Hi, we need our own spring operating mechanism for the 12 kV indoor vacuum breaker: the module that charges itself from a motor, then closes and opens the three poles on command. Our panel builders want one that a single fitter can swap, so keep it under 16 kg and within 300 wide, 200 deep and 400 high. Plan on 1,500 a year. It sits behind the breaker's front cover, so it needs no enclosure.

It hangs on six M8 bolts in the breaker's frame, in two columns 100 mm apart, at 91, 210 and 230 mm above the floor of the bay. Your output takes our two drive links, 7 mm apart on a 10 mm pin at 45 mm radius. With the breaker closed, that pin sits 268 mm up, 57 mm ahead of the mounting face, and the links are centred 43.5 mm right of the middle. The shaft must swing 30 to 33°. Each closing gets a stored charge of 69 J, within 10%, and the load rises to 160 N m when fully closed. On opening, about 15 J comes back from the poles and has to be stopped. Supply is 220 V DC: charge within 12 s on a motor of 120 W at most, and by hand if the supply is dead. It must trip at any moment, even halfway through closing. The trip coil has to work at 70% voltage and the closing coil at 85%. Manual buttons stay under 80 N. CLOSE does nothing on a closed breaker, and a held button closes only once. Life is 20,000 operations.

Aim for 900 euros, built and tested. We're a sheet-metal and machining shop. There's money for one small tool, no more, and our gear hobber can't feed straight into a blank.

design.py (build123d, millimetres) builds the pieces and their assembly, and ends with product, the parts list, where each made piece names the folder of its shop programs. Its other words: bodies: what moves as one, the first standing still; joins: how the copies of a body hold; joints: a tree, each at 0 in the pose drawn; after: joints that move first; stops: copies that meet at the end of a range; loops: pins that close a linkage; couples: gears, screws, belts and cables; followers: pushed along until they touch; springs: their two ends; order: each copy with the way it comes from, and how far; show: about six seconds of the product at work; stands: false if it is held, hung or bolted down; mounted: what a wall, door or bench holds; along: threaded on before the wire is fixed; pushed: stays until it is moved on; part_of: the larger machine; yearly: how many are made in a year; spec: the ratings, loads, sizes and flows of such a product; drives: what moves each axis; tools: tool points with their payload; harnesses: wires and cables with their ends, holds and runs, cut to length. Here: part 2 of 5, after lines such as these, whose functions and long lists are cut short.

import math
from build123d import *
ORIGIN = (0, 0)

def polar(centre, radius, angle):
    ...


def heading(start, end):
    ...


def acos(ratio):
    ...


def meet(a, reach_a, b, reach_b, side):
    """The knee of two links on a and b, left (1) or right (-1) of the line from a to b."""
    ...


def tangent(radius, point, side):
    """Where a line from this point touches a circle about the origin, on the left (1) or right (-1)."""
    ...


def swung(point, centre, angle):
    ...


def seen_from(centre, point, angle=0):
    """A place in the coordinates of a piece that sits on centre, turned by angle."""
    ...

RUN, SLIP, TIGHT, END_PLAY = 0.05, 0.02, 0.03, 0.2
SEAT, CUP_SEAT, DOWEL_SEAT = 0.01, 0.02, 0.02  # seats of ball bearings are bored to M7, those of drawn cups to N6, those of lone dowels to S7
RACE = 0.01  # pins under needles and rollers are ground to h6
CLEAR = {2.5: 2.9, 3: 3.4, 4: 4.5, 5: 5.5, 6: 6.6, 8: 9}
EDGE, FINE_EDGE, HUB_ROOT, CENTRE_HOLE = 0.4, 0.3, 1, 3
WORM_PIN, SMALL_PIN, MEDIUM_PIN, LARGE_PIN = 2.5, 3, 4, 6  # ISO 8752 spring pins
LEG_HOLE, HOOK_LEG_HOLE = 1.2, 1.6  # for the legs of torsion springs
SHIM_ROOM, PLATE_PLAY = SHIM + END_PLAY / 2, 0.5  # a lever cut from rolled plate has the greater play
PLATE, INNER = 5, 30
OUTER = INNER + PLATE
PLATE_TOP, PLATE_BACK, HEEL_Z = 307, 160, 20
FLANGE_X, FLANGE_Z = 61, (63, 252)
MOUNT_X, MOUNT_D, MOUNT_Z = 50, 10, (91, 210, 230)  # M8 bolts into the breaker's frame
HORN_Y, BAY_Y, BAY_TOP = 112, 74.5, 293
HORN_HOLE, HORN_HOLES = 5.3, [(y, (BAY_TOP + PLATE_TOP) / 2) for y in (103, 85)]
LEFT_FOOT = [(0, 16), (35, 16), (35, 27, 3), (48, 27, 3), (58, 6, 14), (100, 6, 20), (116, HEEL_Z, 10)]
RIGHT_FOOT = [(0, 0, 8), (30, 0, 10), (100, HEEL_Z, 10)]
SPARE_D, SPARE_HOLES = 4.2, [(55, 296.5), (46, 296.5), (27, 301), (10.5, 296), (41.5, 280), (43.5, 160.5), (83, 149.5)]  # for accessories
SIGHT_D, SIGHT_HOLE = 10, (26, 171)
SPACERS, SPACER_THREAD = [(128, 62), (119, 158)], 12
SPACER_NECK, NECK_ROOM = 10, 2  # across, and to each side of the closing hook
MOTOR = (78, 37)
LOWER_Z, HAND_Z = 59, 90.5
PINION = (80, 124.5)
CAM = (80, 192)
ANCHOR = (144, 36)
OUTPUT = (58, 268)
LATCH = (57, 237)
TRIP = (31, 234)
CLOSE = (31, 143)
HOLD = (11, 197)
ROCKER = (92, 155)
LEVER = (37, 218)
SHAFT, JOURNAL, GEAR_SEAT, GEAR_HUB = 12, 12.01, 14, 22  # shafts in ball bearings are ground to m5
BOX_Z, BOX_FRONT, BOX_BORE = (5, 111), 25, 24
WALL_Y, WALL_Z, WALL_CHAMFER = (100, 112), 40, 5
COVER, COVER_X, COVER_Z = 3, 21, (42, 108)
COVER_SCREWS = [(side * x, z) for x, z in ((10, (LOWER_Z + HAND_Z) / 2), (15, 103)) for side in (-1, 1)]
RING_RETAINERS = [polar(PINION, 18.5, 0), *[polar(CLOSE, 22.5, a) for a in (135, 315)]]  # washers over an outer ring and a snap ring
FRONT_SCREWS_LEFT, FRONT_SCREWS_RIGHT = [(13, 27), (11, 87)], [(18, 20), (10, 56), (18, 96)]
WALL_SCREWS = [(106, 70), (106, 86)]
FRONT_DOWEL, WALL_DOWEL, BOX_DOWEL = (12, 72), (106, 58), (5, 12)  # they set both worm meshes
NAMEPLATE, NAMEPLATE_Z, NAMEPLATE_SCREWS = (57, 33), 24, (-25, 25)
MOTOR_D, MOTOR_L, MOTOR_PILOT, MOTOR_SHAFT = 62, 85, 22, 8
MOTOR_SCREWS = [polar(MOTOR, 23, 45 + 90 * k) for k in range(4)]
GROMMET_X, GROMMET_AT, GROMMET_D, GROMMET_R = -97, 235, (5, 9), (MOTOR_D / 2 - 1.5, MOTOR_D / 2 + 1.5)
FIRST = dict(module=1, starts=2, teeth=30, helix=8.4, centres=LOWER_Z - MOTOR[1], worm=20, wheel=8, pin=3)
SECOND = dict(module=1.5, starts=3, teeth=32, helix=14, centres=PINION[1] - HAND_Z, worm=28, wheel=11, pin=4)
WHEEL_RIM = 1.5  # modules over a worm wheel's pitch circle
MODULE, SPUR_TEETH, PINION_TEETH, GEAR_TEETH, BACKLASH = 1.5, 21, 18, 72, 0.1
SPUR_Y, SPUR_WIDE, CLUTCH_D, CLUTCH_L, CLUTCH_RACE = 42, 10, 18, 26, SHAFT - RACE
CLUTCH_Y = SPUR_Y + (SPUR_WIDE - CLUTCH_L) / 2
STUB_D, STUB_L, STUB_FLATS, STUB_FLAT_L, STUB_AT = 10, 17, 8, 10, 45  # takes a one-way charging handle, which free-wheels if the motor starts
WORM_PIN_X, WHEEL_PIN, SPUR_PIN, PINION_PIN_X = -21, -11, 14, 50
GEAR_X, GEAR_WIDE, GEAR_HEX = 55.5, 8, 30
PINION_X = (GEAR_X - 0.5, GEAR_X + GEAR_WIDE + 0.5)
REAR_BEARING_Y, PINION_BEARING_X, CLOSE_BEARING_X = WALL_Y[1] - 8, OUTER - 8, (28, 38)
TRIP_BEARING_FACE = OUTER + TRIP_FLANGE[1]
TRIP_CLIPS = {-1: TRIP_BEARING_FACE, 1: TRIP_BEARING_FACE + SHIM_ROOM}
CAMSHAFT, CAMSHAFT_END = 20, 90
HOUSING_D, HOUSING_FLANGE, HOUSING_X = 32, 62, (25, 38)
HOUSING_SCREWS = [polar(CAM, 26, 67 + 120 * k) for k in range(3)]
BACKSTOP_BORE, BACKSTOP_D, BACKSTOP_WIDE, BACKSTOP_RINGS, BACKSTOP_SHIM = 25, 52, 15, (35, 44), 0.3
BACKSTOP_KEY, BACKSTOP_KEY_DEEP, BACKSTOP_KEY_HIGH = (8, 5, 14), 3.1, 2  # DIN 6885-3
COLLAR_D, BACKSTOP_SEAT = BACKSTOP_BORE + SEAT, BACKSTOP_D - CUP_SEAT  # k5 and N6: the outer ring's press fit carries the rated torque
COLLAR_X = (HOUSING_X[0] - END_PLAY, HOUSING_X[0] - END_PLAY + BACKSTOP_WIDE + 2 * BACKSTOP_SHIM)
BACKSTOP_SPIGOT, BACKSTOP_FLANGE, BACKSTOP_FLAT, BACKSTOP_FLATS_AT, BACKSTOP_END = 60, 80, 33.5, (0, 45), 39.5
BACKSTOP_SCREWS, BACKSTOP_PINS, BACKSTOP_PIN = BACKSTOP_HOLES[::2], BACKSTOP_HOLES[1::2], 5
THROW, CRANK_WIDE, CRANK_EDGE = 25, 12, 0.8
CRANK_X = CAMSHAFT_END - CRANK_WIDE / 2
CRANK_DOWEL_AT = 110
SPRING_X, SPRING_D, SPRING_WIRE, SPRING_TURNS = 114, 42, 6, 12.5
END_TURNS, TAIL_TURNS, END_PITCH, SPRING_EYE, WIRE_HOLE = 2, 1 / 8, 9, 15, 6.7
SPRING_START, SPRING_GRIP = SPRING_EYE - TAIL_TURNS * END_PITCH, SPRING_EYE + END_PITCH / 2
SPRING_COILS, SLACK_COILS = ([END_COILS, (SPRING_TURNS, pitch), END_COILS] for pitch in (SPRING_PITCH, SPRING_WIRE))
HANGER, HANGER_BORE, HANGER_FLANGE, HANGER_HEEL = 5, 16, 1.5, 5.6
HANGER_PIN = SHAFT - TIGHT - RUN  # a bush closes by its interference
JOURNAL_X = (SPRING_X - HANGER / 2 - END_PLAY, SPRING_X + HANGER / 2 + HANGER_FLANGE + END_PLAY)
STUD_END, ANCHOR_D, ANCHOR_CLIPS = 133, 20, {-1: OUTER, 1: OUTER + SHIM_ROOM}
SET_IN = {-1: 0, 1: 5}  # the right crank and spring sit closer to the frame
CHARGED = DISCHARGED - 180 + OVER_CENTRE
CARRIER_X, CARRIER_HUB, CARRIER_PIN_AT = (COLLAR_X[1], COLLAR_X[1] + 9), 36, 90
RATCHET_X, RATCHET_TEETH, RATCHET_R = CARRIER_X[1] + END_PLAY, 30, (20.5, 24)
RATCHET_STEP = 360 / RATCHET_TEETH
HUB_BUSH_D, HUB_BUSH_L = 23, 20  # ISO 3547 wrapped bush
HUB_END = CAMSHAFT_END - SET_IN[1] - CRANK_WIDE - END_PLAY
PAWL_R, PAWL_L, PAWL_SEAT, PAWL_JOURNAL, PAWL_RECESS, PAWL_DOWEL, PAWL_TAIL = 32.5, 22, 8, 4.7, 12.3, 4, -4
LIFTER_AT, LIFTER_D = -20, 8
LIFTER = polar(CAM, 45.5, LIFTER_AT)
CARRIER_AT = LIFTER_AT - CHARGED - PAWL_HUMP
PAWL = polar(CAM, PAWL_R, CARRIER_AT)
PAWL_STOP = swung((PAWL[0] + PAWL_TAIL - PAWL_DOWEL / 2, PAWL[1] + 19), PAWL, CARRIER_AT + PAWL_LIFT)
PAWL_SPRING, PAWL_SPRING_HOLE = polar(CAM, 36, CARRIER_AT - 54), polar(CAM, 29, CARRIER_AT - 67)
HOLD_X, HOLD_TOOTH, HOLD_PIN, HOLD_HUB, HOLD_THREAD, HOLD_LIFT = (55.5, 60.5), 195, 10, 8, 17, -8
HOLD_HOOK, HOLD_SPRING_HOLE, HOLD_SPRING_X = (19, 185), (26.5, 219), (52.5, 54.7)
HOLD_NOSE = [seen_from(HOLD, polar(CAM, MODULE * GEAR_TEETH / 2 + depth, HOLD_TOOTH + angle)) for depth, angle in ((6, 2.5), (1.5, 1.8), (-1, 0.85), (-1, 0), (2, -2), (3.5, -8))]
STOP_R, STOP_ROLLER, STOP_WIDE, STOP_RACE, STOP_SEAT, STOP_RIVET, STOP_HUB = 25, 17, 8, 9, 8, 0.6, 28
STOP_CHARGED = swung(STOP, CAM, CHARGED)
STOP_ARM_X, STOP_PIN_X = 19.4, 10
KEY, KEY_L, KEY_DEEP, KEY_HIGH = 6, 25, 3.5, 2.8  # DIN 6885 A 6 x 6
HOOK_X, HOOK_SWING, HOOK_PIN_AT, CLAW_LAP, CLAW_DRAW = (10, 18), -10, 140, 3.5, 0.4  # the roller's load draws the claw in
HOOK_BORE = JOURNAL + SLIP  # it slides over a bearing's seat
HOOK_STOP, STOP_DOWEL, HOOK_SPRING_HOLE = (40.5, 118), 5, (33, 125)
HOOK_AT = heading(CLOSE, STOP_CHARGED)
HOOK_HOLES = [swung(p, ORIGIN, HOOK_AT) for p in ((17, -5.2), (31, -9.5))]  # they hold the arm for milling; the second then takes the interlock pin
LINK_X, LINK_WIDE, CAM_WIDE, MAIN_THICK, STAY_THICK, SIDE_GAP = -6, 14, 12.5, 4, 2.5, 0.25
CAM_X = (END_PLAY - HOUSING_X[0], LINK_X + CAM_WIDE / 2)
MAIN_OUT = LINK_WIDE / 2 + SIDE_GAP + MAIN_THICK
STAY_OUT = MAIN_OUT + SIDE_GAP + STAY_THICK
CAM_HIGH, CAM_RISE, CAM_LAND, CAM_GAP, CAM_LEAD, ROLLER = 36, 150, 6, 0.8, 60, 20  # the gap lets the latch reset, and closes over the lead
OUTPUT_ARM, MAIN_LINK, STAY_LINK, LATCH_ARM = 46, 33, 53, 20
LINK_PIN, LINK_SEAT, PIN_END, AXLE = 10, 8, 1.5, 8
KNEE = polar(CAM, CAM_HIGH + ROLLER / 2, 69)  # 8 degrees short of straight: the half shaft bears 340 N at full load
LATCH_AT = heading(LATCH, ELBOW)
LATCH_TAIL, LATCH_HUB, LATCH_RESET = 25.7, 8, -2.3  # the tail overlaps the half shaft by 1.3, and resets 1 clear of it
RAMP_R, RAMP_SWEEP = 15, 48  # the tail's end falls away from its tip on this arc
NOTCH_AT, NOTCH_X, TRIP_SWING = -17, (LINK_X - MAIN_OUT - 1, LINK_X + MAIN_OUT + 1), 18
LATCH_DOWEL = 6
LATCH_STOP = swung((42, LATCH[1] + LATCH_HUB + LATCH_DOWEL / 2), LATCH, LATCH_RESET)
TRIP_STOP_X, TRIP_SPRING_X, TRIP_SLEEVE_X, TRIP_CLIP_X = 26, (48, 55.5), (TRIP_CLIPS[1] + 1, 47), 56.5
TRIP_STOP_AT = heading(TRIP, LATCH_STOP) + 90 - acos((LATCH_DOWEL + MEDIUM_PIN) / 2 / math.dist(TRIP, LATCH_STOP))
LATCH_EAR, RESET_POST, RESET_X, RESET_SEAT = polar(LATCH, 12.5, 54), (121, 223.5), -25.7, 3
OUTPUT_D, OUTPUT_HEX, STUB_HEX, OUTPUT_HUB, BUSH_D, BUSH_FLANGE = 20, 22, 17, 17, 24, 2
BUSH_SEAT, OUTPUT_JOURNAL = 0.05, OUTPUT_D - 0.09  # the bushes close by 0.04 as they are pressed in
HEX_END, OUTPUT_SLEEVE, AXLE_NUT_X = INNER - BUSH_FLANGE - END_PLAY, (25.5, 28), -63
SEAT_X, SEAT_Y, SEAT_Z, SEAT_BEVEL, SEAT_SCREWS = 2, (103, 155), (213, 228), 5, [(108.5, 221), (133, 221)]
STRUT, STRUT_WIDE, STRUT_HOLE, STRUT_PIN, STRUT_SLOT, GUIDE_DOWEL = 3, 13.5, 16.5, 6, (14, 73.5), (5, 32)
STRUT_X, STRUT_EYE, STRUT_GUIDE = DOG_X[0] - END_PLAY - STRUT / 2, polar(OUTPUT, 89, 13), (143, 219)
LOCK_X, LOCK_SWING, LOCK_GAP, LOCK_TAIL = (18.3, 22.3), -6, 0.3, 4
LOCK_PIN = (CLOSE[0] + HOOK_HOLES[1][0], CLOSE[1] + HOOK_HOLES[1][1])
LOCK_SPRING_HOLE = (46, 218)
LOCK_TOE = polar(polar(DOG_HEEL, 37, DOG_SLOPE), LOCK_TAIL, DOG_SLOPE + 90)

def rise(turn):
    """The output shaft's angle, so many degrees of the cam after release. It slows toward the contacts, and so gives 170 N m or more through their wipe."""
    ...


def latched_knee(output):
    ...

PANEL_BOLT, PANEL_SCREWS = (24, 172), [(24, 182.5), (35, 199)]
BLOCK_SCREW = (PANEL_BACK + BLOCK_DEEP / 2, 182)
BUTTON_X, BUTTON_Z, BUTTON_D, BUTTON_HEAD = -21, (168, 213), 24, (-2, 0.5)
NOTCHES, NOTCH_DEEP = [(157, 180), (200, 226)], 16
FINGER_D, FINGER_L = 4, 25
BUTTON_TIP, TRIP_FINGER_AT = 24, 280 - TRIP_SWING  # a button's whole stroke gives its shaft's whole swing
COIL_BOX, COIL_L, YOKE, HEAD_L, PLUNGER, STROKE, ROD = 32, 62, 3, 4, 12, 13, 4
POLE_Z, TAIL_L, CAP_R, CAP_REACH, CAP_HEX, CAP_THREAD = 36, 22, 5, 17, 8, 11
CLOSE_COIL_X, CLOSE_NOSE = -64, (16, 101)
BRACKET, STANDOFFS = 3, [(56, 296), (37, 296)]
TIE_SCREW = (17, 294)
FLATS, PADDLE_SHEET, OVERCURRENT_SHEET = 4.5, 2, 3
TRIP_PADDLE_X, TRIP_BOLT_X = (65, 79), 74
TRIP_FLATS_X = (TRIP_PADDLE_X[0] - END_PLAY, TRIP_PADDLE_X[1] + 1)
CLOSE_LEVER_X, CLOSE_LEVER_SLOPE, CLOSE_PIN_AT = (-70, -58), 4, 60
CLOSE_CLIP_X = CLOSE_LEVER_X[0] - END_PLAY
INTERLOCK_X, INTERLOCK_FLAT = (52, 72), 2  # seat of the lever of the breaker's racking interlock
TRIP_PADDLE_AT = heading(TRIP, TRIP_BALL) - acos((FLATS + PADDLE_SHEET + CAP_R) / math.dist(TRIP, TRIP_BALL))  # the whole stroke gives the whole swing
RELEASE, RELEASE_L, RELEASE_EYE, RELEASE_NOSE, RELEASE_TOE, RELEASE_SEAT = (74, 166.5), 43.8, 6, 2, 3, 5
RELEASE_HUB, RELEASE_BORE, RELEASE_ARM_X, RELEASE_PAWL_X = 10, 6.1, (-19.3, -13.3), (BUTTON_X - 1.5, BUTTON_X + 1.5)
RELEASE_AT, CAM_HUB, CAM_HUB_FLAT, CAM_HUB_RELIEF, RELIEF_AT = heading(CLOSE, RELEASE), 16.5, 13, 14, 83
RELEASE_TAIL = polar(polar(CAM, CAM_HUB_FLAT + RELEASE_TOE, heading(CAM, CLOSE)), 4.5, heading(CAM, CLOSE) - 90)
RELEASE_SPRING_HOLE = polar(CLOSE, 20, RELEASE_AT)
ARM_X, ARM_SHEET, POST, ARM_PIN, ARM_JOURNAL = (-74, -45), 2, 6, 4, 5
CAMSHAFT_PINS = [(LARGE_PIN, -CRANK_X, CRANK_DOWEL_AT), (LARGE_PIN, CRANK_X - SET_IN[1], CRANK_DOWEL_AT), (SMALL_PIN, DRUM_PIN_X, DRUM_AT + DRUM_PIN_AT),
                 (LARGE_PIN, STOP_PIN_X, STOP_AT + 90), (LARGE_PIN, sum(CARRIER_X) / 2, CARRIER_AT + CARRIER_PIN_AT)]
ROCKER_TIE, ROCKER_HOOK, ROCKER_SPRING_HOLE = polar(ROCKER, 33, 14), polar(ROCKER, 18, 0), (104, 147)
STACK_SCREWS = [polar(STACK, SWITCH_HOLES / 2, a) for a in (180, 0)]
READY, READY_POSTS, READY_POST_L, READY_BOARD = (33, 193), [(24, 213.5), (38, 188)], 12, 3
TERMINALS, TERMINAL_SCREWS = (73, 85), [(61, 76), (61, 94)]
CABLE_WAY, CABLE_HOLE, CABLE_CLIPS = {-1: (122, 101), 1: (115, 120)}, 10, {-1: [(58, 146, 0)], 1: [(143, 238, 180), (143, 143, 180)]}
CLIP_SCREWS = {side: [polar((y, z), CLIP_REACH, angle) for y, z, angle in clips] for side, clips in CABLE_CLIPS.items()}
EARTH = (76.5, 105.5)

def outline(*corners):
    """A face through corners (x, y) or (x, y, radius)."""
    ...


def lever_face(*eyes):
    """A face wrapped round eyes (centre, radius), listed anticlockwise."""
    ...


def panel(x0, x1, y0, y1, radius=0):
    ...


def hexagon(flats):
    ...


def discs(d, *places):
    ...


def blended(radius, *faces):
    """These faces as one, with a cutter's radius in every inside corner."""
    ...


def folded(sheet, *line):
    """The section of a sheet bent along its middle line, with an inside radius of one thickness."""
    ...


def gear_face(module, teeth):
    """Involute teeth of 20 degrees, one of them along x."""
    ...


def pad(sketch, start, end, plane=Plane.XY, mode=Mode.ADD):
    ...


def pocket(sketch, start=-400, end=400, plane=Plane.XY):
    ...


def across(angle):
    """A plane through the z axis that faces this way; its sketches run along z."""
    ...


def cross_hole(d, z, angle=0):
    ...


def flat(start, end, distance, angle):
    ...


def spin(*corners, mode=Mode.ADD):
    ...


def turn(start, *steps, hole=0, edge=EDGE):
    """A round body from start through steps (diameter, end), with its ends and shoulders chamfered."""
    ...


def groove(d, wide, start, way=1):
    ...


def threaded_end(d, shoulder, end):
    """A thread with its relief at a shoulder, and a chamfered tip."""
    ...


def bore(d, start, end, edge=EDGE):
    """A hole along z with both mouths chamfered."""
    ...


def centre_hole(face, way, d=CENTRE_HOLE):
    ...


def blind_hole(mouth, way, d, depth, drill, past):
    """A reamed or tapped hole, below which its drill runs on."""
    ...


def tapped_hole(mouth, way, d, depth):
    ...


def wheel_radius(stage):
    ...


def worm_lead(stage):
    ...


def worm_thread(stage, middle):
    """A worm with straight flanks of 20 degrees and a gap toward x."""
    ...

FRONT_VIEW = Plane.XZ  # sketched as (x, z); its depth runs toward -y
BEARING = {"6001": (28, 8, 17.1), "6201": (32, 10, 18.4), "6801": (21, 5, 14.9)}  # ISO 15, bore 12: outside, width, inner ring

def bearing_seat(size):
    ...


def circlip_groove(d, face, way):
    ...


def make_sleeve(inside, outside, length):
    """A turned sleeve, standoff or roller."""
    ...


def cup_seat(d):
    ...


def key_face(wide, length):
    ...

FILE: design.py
# ---------------------------------------------------------------- Frame
def side_plate(side, foot, front=()):
    """What both plates share: outline, rear flange and the bores that lie in line."""
    edge, bay = PLATE_BACK - 2 * PLATE, (BAY_TOP - FLANGE_Z[1]) / 2
    pad(outline(*foot, (PLATE_BACK, HEEL_Z, 14), (PLATE_BACK, ANCHOR[1] + 8, 6), (edge, ANCHOR[1] + 17), (edge, FLANGE_Z[1]),
                (BAY_Y, FLANGE_Z[1], bay), (BAY_Y, BAY_TOP, bay), (HORN_Y, BAY_TOP, 5), (HORN_Y, PLATE_TOP, 5), (0, PLATE_TOP, 8), *front),
        *sorted((side * INNER, side * OUTER)), Plane.YZ)
    middle, back = side * (INNER + PLATE / 2), PLATE_BACK - PLATE / 2
    pad(folded(PLATE, (middle, edge - 1), (middle, back), (side * FLANGE_X, back)), *FLANGE_Z)
    pocket(discs(MOUNT_D, *[(side * MOUNT_X, z) for z in MOUNT_Z]), plane=FRONT_VIEW)
    for d, *places in ((bearing_seat("6201"), CLOSE), (bearing_seat("6001"), PINION), (bearing_seat("6801"), TRIP), (BUSH_D, OUTPUT),
                       (ANCHOR_D, ANCHOR), (AXLE, LATCH), (CLEAR[8], *SPACERS), (CLEAR[6], *WALL_SCREWS),
                       (HORN_HOLE, *HORN_HOLES), (BOX_DOWEL[0], FRONT_DOWEL, WALL_DOWEL), (CABLE_HOLE, CABLE_WAY[side])):
        pocket(discs(d, *places), -OUTER, OUTER, Plane.YZ)


def make_left_plate():
    with BuildPart() as plate:
        notches = [corner for low, high in NOTCHES[::-1] for corner in ((0, high), (NOTCH_DEEP, high, 2), (NOTCH_DEEP, low, 2), (0, low))]
        side_plate(-1, LEFT_FOOT, notches)
        for d, *places in ((HOUSING_D, CAM), (MOTOR_PILOT, MOTOR), (CLEAR[4], *HOUSING_SCREWS, *MOTOR_SCREWS), (CLEAR[6], *FRONT_SCREWS_LEFT), (CLEAR[3], *PANEL_SCREWS), (5, EARTH),
                           (POST, ROCKER, LEVER, RESET_POST), (4, *READY_POSTS, *CLIP_SCREWS[-1]), (3, *STACK_SCREWS, *TERMINAL_SCREWS), (LEG_HOLE, ROCKER_SPRING_HOLE),
                           (LATCH_DOWEL + 2 * RUN, LATCH_STOP), (SIGHT_D, SIGHT_HOLE), (SPARE_D, *SPARE_HOLES)):
            pocket(discs(d, *places), plane=Plane.YZ)
    return plate.part


def make_right_plate():
    with BuildPart() as plate:
        side_plate(1, RIGHT_FOOT)
        for d, *places in ((CLEAR[6], *FRONT_SCREWS_RIGHT, *SEAT_SCREWS), (GUIDE_DOWEL[0], STRUT_GUIDE), (HOLD_PIN, HOLD), (5, TIE_SCREW),
                           (BACKSTOP_SPIGOT, CAM), (BACKSTOP_PIN, *BACKSTOP_PINS), (CLEAR[4], *BACKSTOP_SCREWS, BLOCK_SCREW),
                           (LIFTER_D - DOWEL_SEAT, LIFTER), (STOP_DOWEL - DOWEL_SEAT, HOOK_STOP), (LATCH_DOWEL - DOWEL_SEAT, LATCH_STOP),
                           (4, *STANDOFFS, *RING_RETAINERS, *CLIP_SCREWS[1]), (LEG_HOLE, HOLD_SPRING_HOLE)):
            pocket(discs(d, *places), plane=Plane.YZ)
    return plate.part


def tapped_sides(left, right, dowel):
    d, length = BOX_DOWEL
    for side, places in ((-1, left), (1, right)):
        for place in places:
            tapped_hole((side * INNER, *place), (-side, 0, 0), 6, 10.5)
        blind_hole((side * INNER, *dowel), (-side, 0, 0), d, length - PLATE + 0.5, d - 0.2, 1)


def make_gearbox_front():
    with BuildPart() as block:
        pad(panel(-INNER, INNER, 0, BOX_FRONT), *BOX_Z)
        pocket(discs(BOX_BORE, (0, LOWER_Z), (0, HAND_Z)), plane=FRONT_VIEW)
        pocket(discs(bearing_seat("6001"), (0, LOWER_Z), (0, HAND_Z)), -BEARING["6001"][1], 0, FRONT_VIEW)
        for x in NAMEPLATE_SCREWS:
            tapped_hole((x, 0, NAMEPLATE_Z), (0, 1, 0), 2.5, 5)
        tapped_sides(FRONT_SCREWS_LEFT, FRONT_SCREWS_RIGHT, FRONT_DOWEL)
    return block.part


def make_gearbox_wall():
    with BuildPart() as wall:
        pad(panel(-INNER, INNER, *WALL_Y), WALL_Z, BOX_Z[1])
        chamfer(wall.edges().group_by(Axis.Z)[-1].sort_by(Axis.Y)[0], WALL_CHAMFER)  # clears the second worm wheel
        pocket(discs(BOX_BORE, (0, LOWER_Z), (0, HAND_Z)), plane=FRONT_VIEW)
        pocket(discs(bearing_seat("6001"), (0, LOWER_Z), (0, HAND_Z)), -WALL_Y[1], -REAR_BEARING_Y, FRONT_VIEW)
        pocket(discs(4, *COVER_SCREWS), plane=FRONT_VIEW)
        tapped_sides(WALL_SCREWS, WALL_SCREWS, WALL_DOWEL)
    return wall.part


def make_thrust_cover():
    """It backs both rear bearings all round, and takes the main worm's thrust."""
    with BuildPart() as cover:
        pad(panel(-COVER_X, COVER_X, *COVER_Z, 5), -WALL_Y[1] - COVER, -WALL_Y[1], FRONT_VIEW)
        pocket(discs(BOX_BORE, (0, LOWER_Z), (0, HAND_Z)), plane=FRONT_VIEW)
        pocket(discs(CLEAR[4], *COVER_SCREWS), plane=FRONT_VIEW)
    return cover.part


def make_nameplate():
    with BuildPart() as plate:
        with BuildSketch():
            RectangleRounded(*NAMEPLATE, 2)
        extrude(amount=1)
        pocket(discs(CLEAR[2.5], *[(x, 0) for x in NAMEPLATE_SCREWS]))
    return plate.part


def make_frame_spacer():
    """Its neck lets the closing hook swing past, wherever it sits in its bolt holes."""
    with BuildPart() as spacer:
        turn(-INNER, (16, 0), (13, INNER))
        groove(SPACER_NECK, HOOK_X[1] - HOOK_X[0] + 2 * NECK_ROOM, HOOK_X[0] - NECK_ROOM)
        threaded_end(8, INNER, OUTER + 9)
        tapped_hole((0, 0, -INNER), (0, 0, 1), 8, SPACER_THREAD)
    return spacer.part


def make_anchor_rod():
    left, right = ([side * (x - SET_IN[side]) for x in (*JOURNAL_X, STUD_END)] for side in (-1, 1))
    with BuildPart() as rod:
        turn(left[1], (HANGER_PIN, left[0]), (ANCHOR_D - RUN, right[0]), (HANGER_PIN, right[1]), edge=FINE_EDGE)
        for side, (_, shoulder, end) in ((-1, left), (1, right)):
            threaded_end(8, shoulder, end)
            circlip_groove(ANCHOR_D, side * ANCHOR_CLIPS[side], side)
    return rod.part


def make_bearing_housing():
    with BuildPart() as housing:
        turn(HOUSING_X[0], (HOUSING_FLANGE, INNER), (HOUSING_D - SLIP, HOUSING_X[1]))
        bore(cup_seat(CAMSHAFT), *HOUSING_X)
        with PolarLocations(math.dist(CAM, HOUSING_SCREWS[0]), len(HOUSING_SCREWS)):
            Hole(4 / 2)
    return housing.part


def make_backstop_housing():
    """Two pins take the backstop's torque into the plate. The flange's flats clear the damper and its block."""
    with BuildPart() as housing:
        turn(HOUSING_X[0], (BACKSTOP_FLANGE, INNER), (BACKSTOP_SPIGOT - SLIP, BACKSTOP_END))
        bore(BACKSTOP_SEAT, HOUSING_X[0], BACKSTOP_END)
        for angle in BACKSTOP_FLATS_AT:
            flat(HOUSING_X[0], INNER, BACKSTOP_FLAT, angle)
        for d, places in ((4, BACKSTOP_SCREWS), (BACKSTOP_PIN, BACKSTOP_PINS)):
            pocket(discs(d, *[seen_from(CAM, p) for p in places]))
    return housing.part


def make_backstop_outer():
    with BuildPart() as ring:
        turn(0, (BACKSTOP_D, BACKSTOP_WIDE), hole=BACKSTOP_RINGS[0] + 0.6, edge=0.8)
        for z in (0, BACKSTOP_WIDE - 0.4):
            pocket(discs(BACKSTOP_RINGS[1]), z, z + 0.4)  # the shields lie back
    return ring.part


def make_backstop_inner():
    with BuildPart() as ring:
        turn(0, (BACKSTOP_RINGS[0], BACKSTOP_WIDE), hole=BACKSTOP_BORE, edge=FINE_EDGE)
        pocket(panel(0, BACKSTOP_BORE / 2 + BACKSTOP_KEY_HIGH, -BACKSTOP_KEY[0] / 2, BACKSTOP_KEY[0] / 2))
    return ring.part


def make_backstop_key():
    wide, high, length = BACKSTOP_KEY
    with BuildPart() as key:
        pad(panel(-length / 2, length / 2, -wide / 2, wide / 2), 0, high)
    return key.part


def make_output_bush():
    with BuildPart() as bush:
        turn(INNER - BUSH_FLANGE, (30, INNER), (BUSH_D + BUSH_SEAT, OUTER + 2))
        bore(OUTPUT_D, INNER - BUSH_FLANGE, OUTER + 2)
    return bush.part


# ---------------------------------------------------------------- Motor and gearing
def make_motor():
    """Its face is on z = 0."""
    with BuildPart() as motor:
        spin((0, -MOTOR_L), (MOTOR_D / 2, -MOTOR_L, 1), (MOTOR_D / 2, 0, 1), (0, 0))
        turn(-1, (MOTOR_PILOT - RUN, 3), edge=1)
        pocket(discs(MOTOR_SHAFT + RUN))
        spin((0, -MOTOR_L - 3), (12, -MOTOR_L - 3, 1.5), (12, -MOTOR_L), (0, -MOTOR_L))
        for z in (13 - MOTOR_L, -10):
            groove(MOTOR_D - 1, 0.6, z)  # seams of the end shields
        pocket(discs(4, *[seen_from(MOTOR, p) for p in MOTOR_SCREWS]), -8, 0)
        for bolt in (polar(ORIGIN, 24, 82 + 180 * k) for k in range(2)):  # cross-recessed heads of the through bolts
            pad(discs(5.5, bolt), -MOTOR_L - 1.5, -MOTOR_L)
            pocket(Pos(*bolt) * (panel(-1.5, 1.5, -0.35, 0.35) + panel(-0.35, 0.35, -1.5, 1.5)), end=-MOTOR_L - 0.3)
        pocket(discs(GROMMET_D[1], (GROMMET_X + OUTER, 0)), *GROMMET_R, across(GROMMET_AT))
        pad(discs(GROMMET_D[0], (GROMMET_X + OUTER, 0)), *GROMMET_R, across(GROMMET_AT))  # the leads' sleeve
    return motor.part


def make_motor_shaft():
    with BuildPart() as shaft:
        turn(END_PLAY - OUTER - MOTOR_L, (MOTOR_SHAFT - SLIP, FIRST["worm"] / 2))
        cross_hole(WORM_PIN, WORM_PIN_X)
    return shaft.part


def make_motor_worm():
    start, end = WORM_PIN_X - 5, FIRST["worm"] / 2
    with BuildPart() as worm:
        worm_thread(FIRST, 0)
        turn(start, (13, WORM_PIN_X + 5))
        pad(discs(11), WORM_PIN_X + 5, -end)  # the threading tool runs out here
        bore(MOTOR_SHAFT, start, end)
        cross_hole(WORM_PIN, WORM_PIN_X)
    return worm.part


def gear_hub(d, face, end, root=HUB_ROOT):
    """A hub from a wheel's face, where it is filleted, to its chamfered end."""
    foot = [(d / 2 + 1.5 * root, face), (d / 2, face, root)] if root else [(d / 2, face)]
    step = math.copysign(EDGE, end - face)
    spin((0, face - step), (foot[0][0], face - step), *foot, (d / 2, end - step), (d / 2 - EDGE, end), (0, end))


def wheel_gap(stage, z):
    """The gap that the worm's thread rolls out of its wheel, this far from the middle plane."""
    module, centres, wheel, lead = stage["module"], stage["centres"], wheel_radius(stage), worm_lead(stage)
    pitch, advance, flank = centres - wheel, lead / 2 / math.pi, math.tan(math.radians(20))

    def contact(r, side):
        depth = math.sqrt(r**2 - z**2)
        thread = side * (lead / stage["starts"] / 4 - (r - pitch) * flank + BACKLASH / 2) + advance * math.asin(z / r)
        rolled = (depth - pitch) / (side * flank * depth / r + advance * z / r**2)
        return swung((centres - depth, rolled), ORIGIN, math.degrees((thread - rolled) / wheel))

    tip, rim = pitch + 1.05 * module, math.hypot(pitch - WHEEL_RIM * module, z)
    behind, ahead = ([contact(tip + (rim - tip) * k / 4, side) for k in range(5)] for side in (-1, 1))
    floor = polar(ORIGIN, centres - math.sqrt((pitch + 1.3 * module) ** 2 - z**2), (heading(ORIGIN, behind[0]) + heading(ORIGIN, ahead[0])) / 2)
    with BuildSketch(Plane.XY.offset(z), mode=Mode.PRIVATE) as gap:
        with BuildLine():
            for points in (behind[::-1], ahead):
                add(Edge.make_spline(points, parameters=list(range(len(points)))))
            ThreePointArc(behind[0], floor, ahead[0])
            Line(ahead[-1], behind[-1])
        make_face()
    return gap.sketch


def worm_wheel(stage, toothed):
    """Its throat wraps the worm, so that two teeth or more bear along lines. With the springs' whole load on one, it bears 350 MPa."""
    module, centres, half = stage["module"], stage["centres"], stage["wheel"] / 2
    throat, rim = (wheel_radius(stage) + height * module for height in (1, WHEEL_RIM))
    turn(-half, (round(2 * rim, 1), half))
    gear_hub(GEAR_HUB, -half, WHEEL_PIN - 5)
    bore(GEAR_SEAT, WHEEL_PIN - 5, half)
    cross_hole(stage["pin"], WHEEL_PIN, 90)
    if toothed:
        Torus(centres, centres - throat, mode=Mode.SUBTRACT)
        gap = loft([wheel_gap(stage, (half + 0.1) * k / 2) for k in range(-2, 3)], mode=Mode.PRIVATE)
        with PolarLocations(0, stage["teeth"], 180 / stage["teeth"]):
            add(gap, mode=Mode.SUBTRACT)


def make_first_worm_wheel(toothed=True):
    with BuildPart() as wheel:
        worm_wheel(FIRST, toothed)
    return wheel.part


def make_second_worm_wheel(toothed=True):
    with BuildPart() as wheel:
        worm_wheel(SECOND, toothed)
    return wheel.part


def make_lower_shaft():
    end = WALL_Y[1] + 3
    with BuildPart() as shaft:
        turn(0, (JOURNAL, 9), (GEAR_SEAT - SLIP, MOTOR[0] + FIRST["wheel"] / 2), (16, REAR_BEARING_Y), (JOURNAL, end))
        circlip_groove(SHAFT, WALL_Y[1], 1)
        centre_hole(0, 1)
        centre_hole(end, -1)
        for y in (SPUR_Y + SPUR_PIN, MOTOR[0] + WHEEL_PIN):
            cross_hole(FIRST["pin"], y, 90)
    return shaft.part


def make_hand_worm_shaft():
    end = WALL_Y[1] + 3
    with BuildPart() as shaft:
        worm_thread(SECOND, PINION[0])
        turn(-STUB_L, (STUB_D, -2), (JOURNAL, 9), (CLUTCH_RACE, CLUTCH_Y + CLUTCH_L + END_PLAY), (14.5, REAR_BEARING_Y), (JOURNAL, end), edge=0.5)
        circlip_groove(SHAFT, CLUTCH_Y, -1)
        circlip_groove(SHAFT, WALL_Y[1], 1)
        centre_hole(-STUB_L, 1)
        centre_hole(end, -1)
        for angle in (0, 180):
            flat(-STUB_L, STUB_FLAT_L - STUB_L, STUB_FLATS / 2, STUB_AT + angle)
    return shaft.part


def make_spur_gear():
    with BuildPart() as gear:
        pad(gear_face(MODULE, SPUR_TEETH), 0, SPUR_WIDE)
        gear_hub(GEAR_HUB, SPUR_WIDE, SPUR_PIN + 4)
        bore(GEAR_SEAT, 0, SPUR_PIN + 4)
        cross_hole(FIRST["pin"], SPUR_PIN, 90)
    return gear.part


def make_clutch_gear():
    """Its teeth lie midway between the clutch's two bearings."""
    ends = (CLUTCH_Y - SPUR_Y, CLUTCH_Y - SPUR_Y + CLUTCH_L)
    with BuildPart() as gear:
        pad(gear_face(MODULE, SPUR_TEETH), 0, SPUR_WIDE)
        for face, end in zip((0, SPUR_WIDE), ends):
            gear_hub(24.5, face, end)
        bore(CLUTCH_D - CUP_SEAT, *ends)
    return gear.part


def make_pinion_shaft():
    shoulder = PINION_BEARING_X - END_PLAY / 2
    with BuildPart() as shaft:
        turn(-OUTER, (JOURNAL, -shoulder), (GEAR_SEAT - SLIP, shoulder), (JOURNAL, OUTER + 1), (SHAFT - SLIP, PINION_X[1]), edge=FINE_EDGE)
        centre_hole(-OUTER, 1)
        centre_hole(PINION_X[1], -1)
        for x in (WHEEL_PIN, PINION_PIN_X):
            cross_hole(SECOND["pin"], x, 90)
    return shaft.part


def make_pinion():
    with BuildPart() as pinion:
        pad(gear_face(MODULE, PINION_TEETH), *PINION_X)
        gear_hub(20, PINION_X[0], PINION_PIN_X - 5)
        bore(SHAFT, PINION_PIN_X - 5, PINION_X[1])
        cross_hole(SECOND["pin"], PINION_PIN_X)
    return pinion.part


def make_large_gear():
    with BuildPart() as gear:
        pad(Rot(0, 0, 180 / GEAR_TEETH) * gear_face(MODULE, GEAR_TEETH), 0, GEAR_WIDE)
        pocket(hexagon(GEAR_HEX))
    return gear.part


def pawl_face(radius, play=0):
    """Where the drive pawl's tip crosses this radius of the ratchet."""
    return meet(CAM, radius, PAWL, PAWL_L - play, -1)


def make_ratchet_hub():
    teeth = [(*seen_from(CAM, pawl_face(r), -k * RATCHET_STEP), corner) for k in range(RATCHET_TEETH) for r, corner in zip(RATCHET_R[::-1], (0.2, 0.8))]
    with BuildPart() as hub:
        pad(outline(*teeth), RATCHET_X, GEAR_X)
        pad(hexagon(GEAR_HEX - RUN), GEAR_X, GEAR_X + GEAR_WIDE)
        gear_hub(GEAR_HEX - 2 * RUN, GEAR_X + GEAR_WIDE, HUB_END, root=0)
        circlip_groove(GEAR_HEX, GEAR_X + GEAR_WIDE, 1)
        bore(HUB_BUSH_D, RATCHET_X, HUB_END)
    return hub.part


def make_pawl_carrier():
    pivot, stop, post, hole = (seen_from(CAM, p, CARRIER_AT) for p in (PAWL, PAWL_STOP, PAWL_SPRING, PAWL_SPRING_HOLE))
    with BuildPart() as carrier:
        pad(lever_face((ORIGIN, CARRIER_HUB / 2), (hole, 4), (post, 5), (pivot, 8.5), (stop, 5)), *CARRIER_X)
        for d, *places in ((CAMSHAFT, ORIGIN), (PAWL_SEAT, pivot), (PAWL_DOWEL - DOWEL_SEAT, post, stop)):
            pocket(discs(d, *places))
        blind_hole((*hole, CARRIER_X[1]), (0, 0, -1), LEG_HOLE, 4, LEG_HOLE, 0)
        cross_hole(LARGE_PIN, sum(CARRIER_X) / 2, CARRIER_PIN_AT)
    return carrier.part


def make_drive_pawl():
    """The lifter rides up the curved ramp of its tail, which also balances the nose."""
    root, crown = (seen_from(PAWL, pawl_face(r, BACKLASH / 2), CARRIER_AT) for r in (RATCHET_R[0], RATCHET_R[1] + 1.5))
    ramp = [(8, 17.5, 2), (4.7, 22.2, 20), (-1, 25.5, 2)]
    with BuildPart() as pawl:
        pad(outline((*root, 0.8), (*crown, 1), (-8, -18, 4), (7.5, -3.5, 7.5), (7, 10, 10), *ramp, (PAWL_TAIL, 23, 2), (PAWL_TAIL, 10, 10), (-7.5, 1.5, 7.5), (-7.5, -5, 20), (-11, -13, 5.5)),
            RATCHET_X, GEAR_X - END_PLAY)
        pocket(discs(PAWL_SEAT + 1))
        pocket(discs(PAWL_RECESS), CARRIER_X[1] + PAWL_JOURNAL - END_PLAY)  # for the stud's head
    return pawl.part


def make_pawl_stud():
    return make_stud(PAWL_SEAT, PAWL_JOURNAL, CARRIER_X[1] - CARRIER_X[0])


def make_pawl_post():
    """Its spigot takes the pawl's load into the plate."""
    foot = INNER + PLATE_PLAY
    with BuildPart() as post:
        turn(foot, (HOLD_PIN - SLIP, OUTER), (18, HOLD_SPRING_X[0] - 0.7), (15, HOLD_X[0] - END_PLAY), (HOLD_PIN - RUN, HOLD_X[1] + 2.8))
        circlip_groove(HOLD_PIN, HOLD_X[1] + PLATE_PLAY, 1)
        tapped_hole((0, 0, foot), (0, 0, 1), 6, HOLD_THREAD)
    return post.part


def make_holding_pawl():
    with BuildPart() as pawl:
        pad(discs(2 * HOLD_HUB) + outline(tangent(HOLD_HUB, HOLD_NOSE[0], -1), *HOLD_NOSE, tangent(HOLD_HUB, HOLD_NOSE[-1], 1)), *HOLD_X)
        pocket(discs(HOLD_PIN))
        pocket(discs(LEG_HOLE, seen_from(HOLD, HOLD_HOOK)))
    return pawl.part


# ---------------------------------------------------------------- Camshaft and closing springs
def make_camshaft():
    wide, _, length = BACKSTOP_KEY
    with BuildPart() as shaft:
        turn(-CAMSHAFT_END, (CAMSHAFT - SLIP, CAMSHAFT_END - SET_IN[1]), edge=0.8)
        turn(COLLAR_X[0], (COLLAR_D, COLLAR_X[1]), edge=0.1)
        pocket(Pos(sum(CAM_X) / 2, 0) * key_face(KEY, KEY_L), CAMSHAFT / 2 - KEY_DEEP, CAMSHAFT, across(0))
        pocket(Pos(sum(COLLAR_X) / 2, 0) * key_face(wide, length + wide), BACKSTOP_BORE / 2 - BACKSTOP_KEY_DEEP, CAMSHAFT, across(0))
        for d, x, angle in CAMSHAFT_PINS:
            cross_hole(d, x, angle)
    return shaft.part


def make_closing_cam():
    def roller(turned):
        return seen_from(CAM, latched_knee(rise(turned)), CHARGED + turned)

    def gap(turned):
        return CAM_GAP * (1 + math.cos(math.pi * min(turned / CAM_LEAD, 1))) / 2

    flank = [polar(roller(a), ROLLER / 2 + gap(a), heading(roller(a - 0.01), roller(a + 0.01)) - 90) for a in range(0, CAM_RISE + 1, 5)]
    lip, hollow = polar(ORIGIN, CAM_HIGH, heading(CAM, KNEE) - CHARGED - CAM_LAND), ROLLER / 2 + 2
    scoop = polar(flank[0], hollow, heading(flank[0], roller(0)))
    throat = polar(scoop, hollow, heading(scoop, lip) + acos(hollow / math.dist(scoop, lip)))
    with BuildPart() as cam:
        with BuildSketch() as face:
            with BuildLine():
                Spline(*flank)
                ThreePointArc(flank[-1], swung(lip, ORIGIN, 90), lip)
                Line(lip, throat)
                ThreePointArc(throat, swung(flank[0], scoop, -60), flank[0])
            make_face()
            fillet(vertices().sort_by_distance((*lip, 0))[0], 0.5)
        extrude(amount=CAM_WIDE / 2, both=True)
        pad(discs(2 * CAM_HUB) & face.sketch, CAM_X[0] - LINK_X, -CAM_WIDE / 2)  # the hub bears on the housing's face
        flat(CAM_X[0] - LINK_X, -CAM_WIDE / 2, CAM_HUB_FLAT, heading(CAM, CLOSE) - CHARGED)  # it lets the release pawl rise
        flat(CAM_X[0] - LINK_X, -CAM_WIDE / 2, CAM_HUB_RELIEF, RELIEF_AT - CHARGED)  # it clears the restraining link
        pocket(discs(CAMSHAFT))
        pocket(panel(0, CAMSHAFT / 2 + KEY_HIGH, -KEY / 2, KEY / 2))
    return cam.part


def make_stop_arm():
    face = HOUSING_X[0] - END_PLAY
    with BuildPart() as arm:
        pad(lever_face((ORIGIN, STOP_HUB / 2 + 1), ((STOP_R, 0), 8)), STOP_ARM_X, face)
        pad(discs(STOP_HUB), CAM_X[1], STOP_ARM_X)
        pocket(discs(CAMSHAFT))
        with Locations((STOP_R, 0, face)):
            CounterSinkHole(STOP_SEAT / 2, STOP_SEAT / 2 + STOP_RIVET, counter_sink_angle=90)
        cross_hole(LARGE_PIN, STOP_PIN_X, 90)
    return arm.part


def make_stud(d, journal, seat):
    """A headed pin: its seat is pressed in below z = 0, and a roller or link turns above it."""
    with BuildPart() as stud:
        turn(-seat, (d + TIGHT, 0), (d + 1 - RUN, journal), (d + 4, journal + 1), edge=FINE_EDGE)
    return stud.part

def make_stop_stud(riveted=True):
    """Its soft foot is riveted into the stop arm's countersink."""
    foot, neck, top = STOP_ARM_X + END_PLAY - HOUSING_X[0], STOP_WIDE + END_PLAY, STOP_WIDE + 1
    seat, race, head = (STOP_SEAT + TIGHT) / 2, (STOP_RACE - RACE) / 2, 14.5 / 2
    if riveted:
        end = [(0, foot), (STOP_SEAT / 2 + STOP_RIVET, foot), (seat, foot + STOP_RIVET)]
    else:
        end = [(0, foot - 0.1), (seat - END_PLAY, foot - 0.1), (seat, foot + 0.1)]
    with BuildPart() as stud:
        spin(*end, (seat, 0), (race, 0), (race, neck, 0.5), (head, neck), (head, top - FINE_EDGE), (head - FINE_EDGE, top), (0, top))
    return stud.part


def make_stop_roller():
    return make_sleeve(cup_seat(STOP_RACE), STOP_ROLLER, STOP_WIDE)


def make_spring_crank():
    with BuildPart() as crank:
        pad(lever_face((ORIGIN, 17.5), ((THROW, 0), 12.5)), -CRANK_WIDE / 2, CRANK_WIDE / 2)
        pocket(discs(CAMSHAFT))
        pocket(discs(SHAFT, (THROW, 0)))
        chamfer(crank.edges().filter_by(Axis.Z, reverse=True), CRANK_EDGE)
        cross_hole(LARGE_PIN, 0, CRANK_DOWEL_AT)
        pocket(discs(MEDIUM_PIN), 0, plane=across(0))
    return crank.part


def make_crank_pin():
    with BuildPart() as pin:
        turn(CAMSHAFT_END - CRANK_WIDE, (SHAFT + TIGHT, CAMSHAFT_END), (17, JOURNAL_X[0]), (HANGER_PIN, JOURNAL_X[1]), edge=FINE_EDGE)
        threaded_end(8, JOURNAL_X[1], STUD_END)
        cross_hole(MEDIUM_PIN, CRANK_X)
    return pin.part


def make_spring_hanger():
    """The spring's opened end turn is wound through its three holes."""
    y = (SPRING_D - SPRING_WIRE) / 2
    first, second, third = (SPRING_EYE + k * END_PITCH / 2 for k in range(3))
    with BuildPart() as hanger:
        pad(lever_face((ORIGIN, 14.5), ((second - 2, 1 - y), 7.5), ((second + HANGER_HEEL - 2, -y - 4.5), 2), ((second + HANGER_HEEL - 2, y + 4.5), 2), ((first - 1, y - 1), 7.5)), -HANGER / 2, HANGER / 2)
        pad(outline((second, 4 - y), (second + HANGER_HEEL, 4 - y), (third + HANGER_HEEL, y - 4), (third + HANGER_HEEL, y + 6.5, 2), (second, y + 6.5)), -HANGER / 2, HANGER / 2)
        pocket(discs(HANGER_BORE))
        pocket(discs(WIRE_HOLE, (first, y), (second, -y), (third, y)))
    return hanger.part


def make_closing_spring():
    """Drawn stretched. At 19.5 N/mm it pulls 230 to 1,210 N, and stores 35 J over the crank's stroke."""
    z, at = SPRING_START, 0
    with BuildPart() as spring:
        with BuildLine() as path:
            for turns, pitch in SPRING_COILS:
                add(Rot(0, 0, at) * Helix(pitch, turns * pitch, (SPRING_D - SPRING_WIRE) / 2, center=(0, 0, z), mode=Mode.PRIVATE))
                z, at = z + turns * pitch, at + 360 * turns
        with BuildSketch(Plane(origin=path.line @ 0, z_dir=path.line % 0)):
            Circle(SPRING_WIRE / 2)
        sweep(path=path.line, is_frenet=True)
    return spring.part


def make_hanger_bush():
    start, end = -HANGER / 2, HANGER / 2 + HANGER_FLANGE
    with BuildPart() as bush:
        turn(start, (HANGER_BORE + TIGHT, HANGER / 2), (23, end))
        bore(SHAFT, start, end)
    return bush.part


# ---------------------------------------------------------------- Closing latch
def make_closing_shaft():
    with BuildPart() as shaft:
        turn(CLOSE_CLIP_X - 3, (SHAFT - SLIP, -CLOSE_BEARING_X[1]), (JOURNAL, CLOSE_BEARING_X[1]), (SHAFT - SLIP, INTERLOCK_X[1]))
        for face in (CLOSE_CLIP_X, CLOSE_BEARING_X[0]):
            circlip_groove(SHAFT, face, -1)
        for side in (-1, 1):
            circlip_groove(SHAFT, side * CLOSE_BEARING_X[1], side)
        cross_hole(SMALL_PIN, CLOSE_COIL_X, CLOSE_PIN_AT)
        cross_hole(SMALL_PIN, sum(RELEASE_ARM_X) / 2, RELEASE_AT + 90)
        cross_hole(SMALL_PIN, sum(HOOK_X) / 2, HOOK_PIN_AT)
        flat(*INTERLOCK_X, INTERLOCK_FLAT, 180)
        cross_hole(4, INTERLOCK_X[1] - 5.5)
    return shaft.part


def make_closing_hook():
    touch = polar((math.dist(CLOSE, STOP_CHARGED), 0), STOP_ROLLER / 2, CLAW_DRAW)
    hub, reach, heel = 9, touch[0], HOOK_STOP[0] - CLOSE[0] - STOP_DOWEL / 2
    tip, root = (polar(touch, length, 90 + CLAW_DRAW) for length in (CLAW_LAP, -STOP_ROLLER / 2 - 1))
    claw = [(45, -19.5, 20), (reach + 8.5, -19.5, 8), (reach + 8.5, -3, 2), (reach + 3, tip[1], 1), (*tip, 0.5), (*root, 3.2), (48, root[1], 20)]
    arm = Rot(0, 0, HOOK_AT) * outline(tangent(hub, claw[0][:2], -1), *claw, tangent(hub, claw[-1][:2], 1))
    tail = outline(tangent(hub, (0, -28), -1), (0, -28, 10), (0, -36, 2), (heel, -36, 2), (heel, 0))  # it swings between its dowel and the gearbox front
    with BuildPart() as hook:
        pad(discs(2 * hub) + arm, *HOOK_X)
        pad(blended(3.2, discs(2 * hub), arm, tail), sum(HOOK_X) / 2, HOOK_X[1])
        for d, *places in ((HOOK_BORE, ORIGIN), (HOOK_LEG_HOLE, seen_from(CLOSE, HOOK_SPRING_HOLE)), (LARGE_PIN, *HOOK_HOLES)):
            pocket(discs(d, *places))
        cross_hole(SMALL_PIN, sum(HOOK_X) / 2, HOOK_PIN_AT)
    return hook.part


def make_interlock_lever():
    """Its shelf lies under the closing hook's pin, so that neither button nor coil can free the springs. Only when the output is open does the stop dog press its tail and swing it clear."""
    y, z = seen_from(LATCH, LOCK_PIN)
    throat, tip, shelf = y - LARGE_PIN / 2, y + LARGE_PIN / 2, z - LARGE_PIN / 2 - LOCK_GAP
    draw = 0.35  # the pin's load draws the shelf in
    hub, front, back = 9.5, [(-22, -25, 40), (-22, -64, 40)], [(-11.5, -61, 30), (-11.5, -30, 30)]
    spine = outline(tangent(hub, front[0][:2], -1), *front, (throat - 5, shelf - 7, 5), (tip, shelf - 7, 1), (tip, shelf + draw, 0.5), (throat, shelf - draw, 1), (throat, z + 7, 10), *back,
                    tangent(hub, back[-1][:2], 1))
    with BuildPart() as lever:
        pad(blended(3, spine, lever_face((ORIGIN, hub), (seen_from(LATCH, LOCK_TOE, LOCK_SWING), LOCK_TAIL))), *LOCK_X)
        pocket(discs(SHAFT))
        pocket(discs(LEG_HOLE, seen_from(LATCH, LOCK_SPRING_HOLE)))
    return lever.part


def make_closing_lever():
    """The closing solenoid strikes under its toe, and its whole stroke gives the hook's whole swing."""
    ball = seen_from(CLOSE, polar(CLOSE_NOSE, CAP_REACH + STROKE, 90), HOOK_SWING)
    struck = polar(ball, CAP_R, 90 + CLOSE_LEVER_SLOPE)
    toe, heel = (polar(struck, reach, CLOSE_LEVER_SLOPE) for reach in (-14, 22.5))
    with BuildPart() as lever:
        pad(outline((*toe, 0.5), (*heel, 6), (heel[0], 6, 6), (-0.5, 11, 5), (-1, 23, 0.5), (-5.5, 23, 0.5), (-7, 8, 20), (-11, -3.5, 5), (toe[0], -8, 0.5)), *CLOSE_LEVER_X)
        pocket(discs(SHAFT))
        cross_hole(SMALL_PIN, CLOSE_COIL_X, CLOSE_PIN_AT)
    return lever.part


def make_release_arm():
    eye = seen_from(CLOSE, RELEASE, RELEASE_AT)
    with BuildPart() as arm:
        pad(lever_face((ORIGIN, RELEASE_HUB), (eye, RELEASE_EYE)), *RELEASE_ARM_X)
        for d, place in ((HOOK_BORE, ORIGIN), (RELEASE_SEAT, eye), (LEG_HOLE, seen_from(CLOSE, RELEASE_SPRING_HOLE, RELEASE_AT))):
            pocket(discs(d, place))
        cross_hole(SMALL_PIN, sum(RELEASE_ARM_X) / 2, 90)
    return arm.part


def make_release_pawl():
    """The button pushes its nose in line with its eye; its toe rides on the cam's hub."""
    nose = lever_face((ORIGIN, RELEASE_EYE), ((-RELEASE_L, 0), RELEASE_NOSE))
    tail = lever_face((ORIGIN, RELEASE_TOE), (seen_from(RELEASE, RELEASE_TAIL), RELEASE_TOE))
    with BuildPart() as pawl:
        pad(blended(2, nose, tail), *RELEASE_PAWL_X)
        pocket(discs(RELEASE_BORE))
    return pawl.part


def make_release_stud():
    return make_stud(RELEASE_SEAT, RELEASE_PAWL_X[1] - RELEASE_PAWL_X[0] + PLATE_PLAY, RELEASE_ARM_X[1] - RELEASE_ARM_X[0])


def make_push_finger():
    foot, r = 0.5 - SHAFT / 2, (FINGER_D + TIGHT) / 2
    with BuildPart() as finger:
        spin((0, foot), (r - FINE_EDGE, foot), (r, foot + FINE_EDGE), (r, FINGER_L, r), (0, FINGER_L))
    return finger.part


# ---------------------------------------------------------------- Trip-free linkage and output
def make_half_shaft():
    """Its notch faces x."""
    with BuildPart() as shaft:
        turn(-TRIP_BEARING_FACE - 2.5, (SHAFT - SLIP, -TRIP_BEARING_FACE), (JOURNAL, TRIP_BEARING_FACE), (SHAFT - SLIP, TRIP_FLATS_X[1]))
        for side in (-1, 1):
            circlip_groove(SHAFT, side * TRIP_CLIPS[side], side)
        circlip_groove(SHAFT, TRIP_CLIP_X, 1)
        flat(*NOTCH_X, 0, 0)
        for angle in (0, 180):
            flat(*TRIP_FLATS_X, FLATS, TRIP_PADDLE_AT - NOTCH_AT + angle)
        cross_hole(CLEAR[3], TRIP_BOLT_X, TRIP_PADDLE_AT - NOTCH_AT)
        cross_hole(FINGER_D, BUTTON_X, TRIP_FINGER_AT - NOTCH_AT)
        cross_hole(MEDIUM_PIN, TRIP_STOP_X, TRIP_STOP_AT - NOTCH_AT)
    return shaft.part


def make_half_shaft_sleeve():  # it keeps the spring off the bearing
    return make_sleeve(SHAFT + 0.2, 15, TRIP_SLEEVE_X[1] - TRIP_SLEEVE_X[0])


def make_trip_paddle():
    with BuildPart() as paddle:
        pad(panel(FLATS, FLATS + PADDLE_SHEET, -6, 29), *TRIP_PADDLE_X)
        cross_hole(CLEAR[3], TRIP_BOLT_X)
    return paddle.part


def make_overcurrent_paddle():
    web = FLATS + PADDLE_SHEET + OVERCURRENT_SHEET / 2
    with BuildPart() as paddle:
        pad(folded(OVERCURRENT_SHEET, (web, 6), (web, -7), polar((web, -7), 24, -12)), *TRIP_PADDLE_X)
        cross_hole(3, TRIP_BOLT_X)
    return paddle.part


def make_trip_latch():
    """Its two arms lie along x and straddle the cam; its tail bears on the half shaft. As it resets, the ramp on the tail's end eases the half shaft aside."""
    tip = seen_from(LATCH, meet(LATCH, LATCH_TAIL, TRIP, SHAFT / 2, -1))
    middle, horn = (swung(tip, polar(tip, RAMP_R, heading(tip, ORIGIN)), -share * RAMP_SWEEP) for share in (0.5, 1))
    with BuildSketch() as face:
        with BuildLine():
            ThreePointArc(horn, middle, tip)
            Polyline(tip, ORIGIN, (0, LATCH_HUB), (horn[0], LATCH_HUB), horn)
        make_face()
        fillet(vertices().sort_by(Axis.Y)[-1], 0.5)
    tail = Rot(0, 0, -LATCH_AT) * face.sketch
    elbow, ear = (LATCH_ARM, 0), seen_from(LATCH, LATCH_EAR, LATCH_AT)
    body = blended(4.2, lever_face((ORIGIN, LATCH_HUB), (elbow, 6.5)), tail)
    with BuildPart() as latch:
        pad(body, -MAIN_OUT, MAIN_OUT)
        pad(blended(4.2, body, lever_face((ORIGIN, 6), (ear, 3.5))), -MAIN_OUT, MAIN_THICK - MAIN_OUT)
        pocket(panel(LATCH_HUB, 2 * LATCH_ARM, -10, 10), MAIN_THICK - MAIN_OUT, MAIN_OUT - MAIN_THICK)
        for d, place in ((AXLE, ORIGIN), (LINK_SEAT, elbow), (SMALL_PIN, ear)):
            pocket(discs(d, place))
    return latch.part


def make_latch_stud():
    """It is pressed in from between the latch's arms."""
    head, clip = MAIN_OUT - MAIN_THICK, STAY_OUT
    with BuildPart() as stud:
        turn(head - 0.5, (LINK_SEAT + 2, head), edge=0)
        turn(head - 0.5, (LINK_SEAT + TIGHT, MAIN_OUT), (LINK_SEAT - RUN, clip + 1.8), edge=0.1)
        circlip_groove(LINK_SEAT, clip, 1)
    return stud.part


def make_latch_axle():
    end, shoulder = AXLE_NUT_X - 7, OUTER - 1
    with BuildPart() as axle:
        turn(AXLE_NUT_X, (AXLE - RUN, LINK_X + MAIN_OUT + END_PLAY), (11, 10.5), (14, LOCK_X[0]), (SHAFT - RUN, INNER), (AXLE - SLIP, shoulder), edge=FINE_EDGE)
        threaded_end(6, AXLE_NUT_X, end)
        threaded_end(6, shoulder, OUTER + 8)
        circlip_groove(SHAFT, LOCK_X[1] + PLATE_PLAY, 1)
        centre_hole(end, 1)
    return axle.part


def make_axle_sleeve():
    return make_sleeve(AXLE, 10, INNER + LINK_X - MAIN_OUT - END_PLAY)


def make_cam_roller():
    return make_sleeve(cup_seat(LINK_PIN), ROLLER, LINK_WIDE)


def make_main_link():
    with BuildPart() as link:
        pad(lever_face((ORIGIN, 9), ((MAIN_LINK, 0), 7.5)), -MAIN_THICK / 2, MAIN_THICK / 2)
        pocket(discs(LINK_PIN))
        pocket(discs(LINK_SEAT, (MAIN_LINK, 0)))
    return link.part


def make_restraining_link():
    with BuildPart() as link:
        pad(blended(5, lever_face((ORIGIN, 6.5), ((STAY_LINK, 0), 5)), discs(17, (STAY_LINK, 0))), -STAY_THICK / 2, STAY_THICK / 2)
        pocket(discs(LINK_SEAT, ORIGIN, (STAY_LINK, 0)))
    return link.part
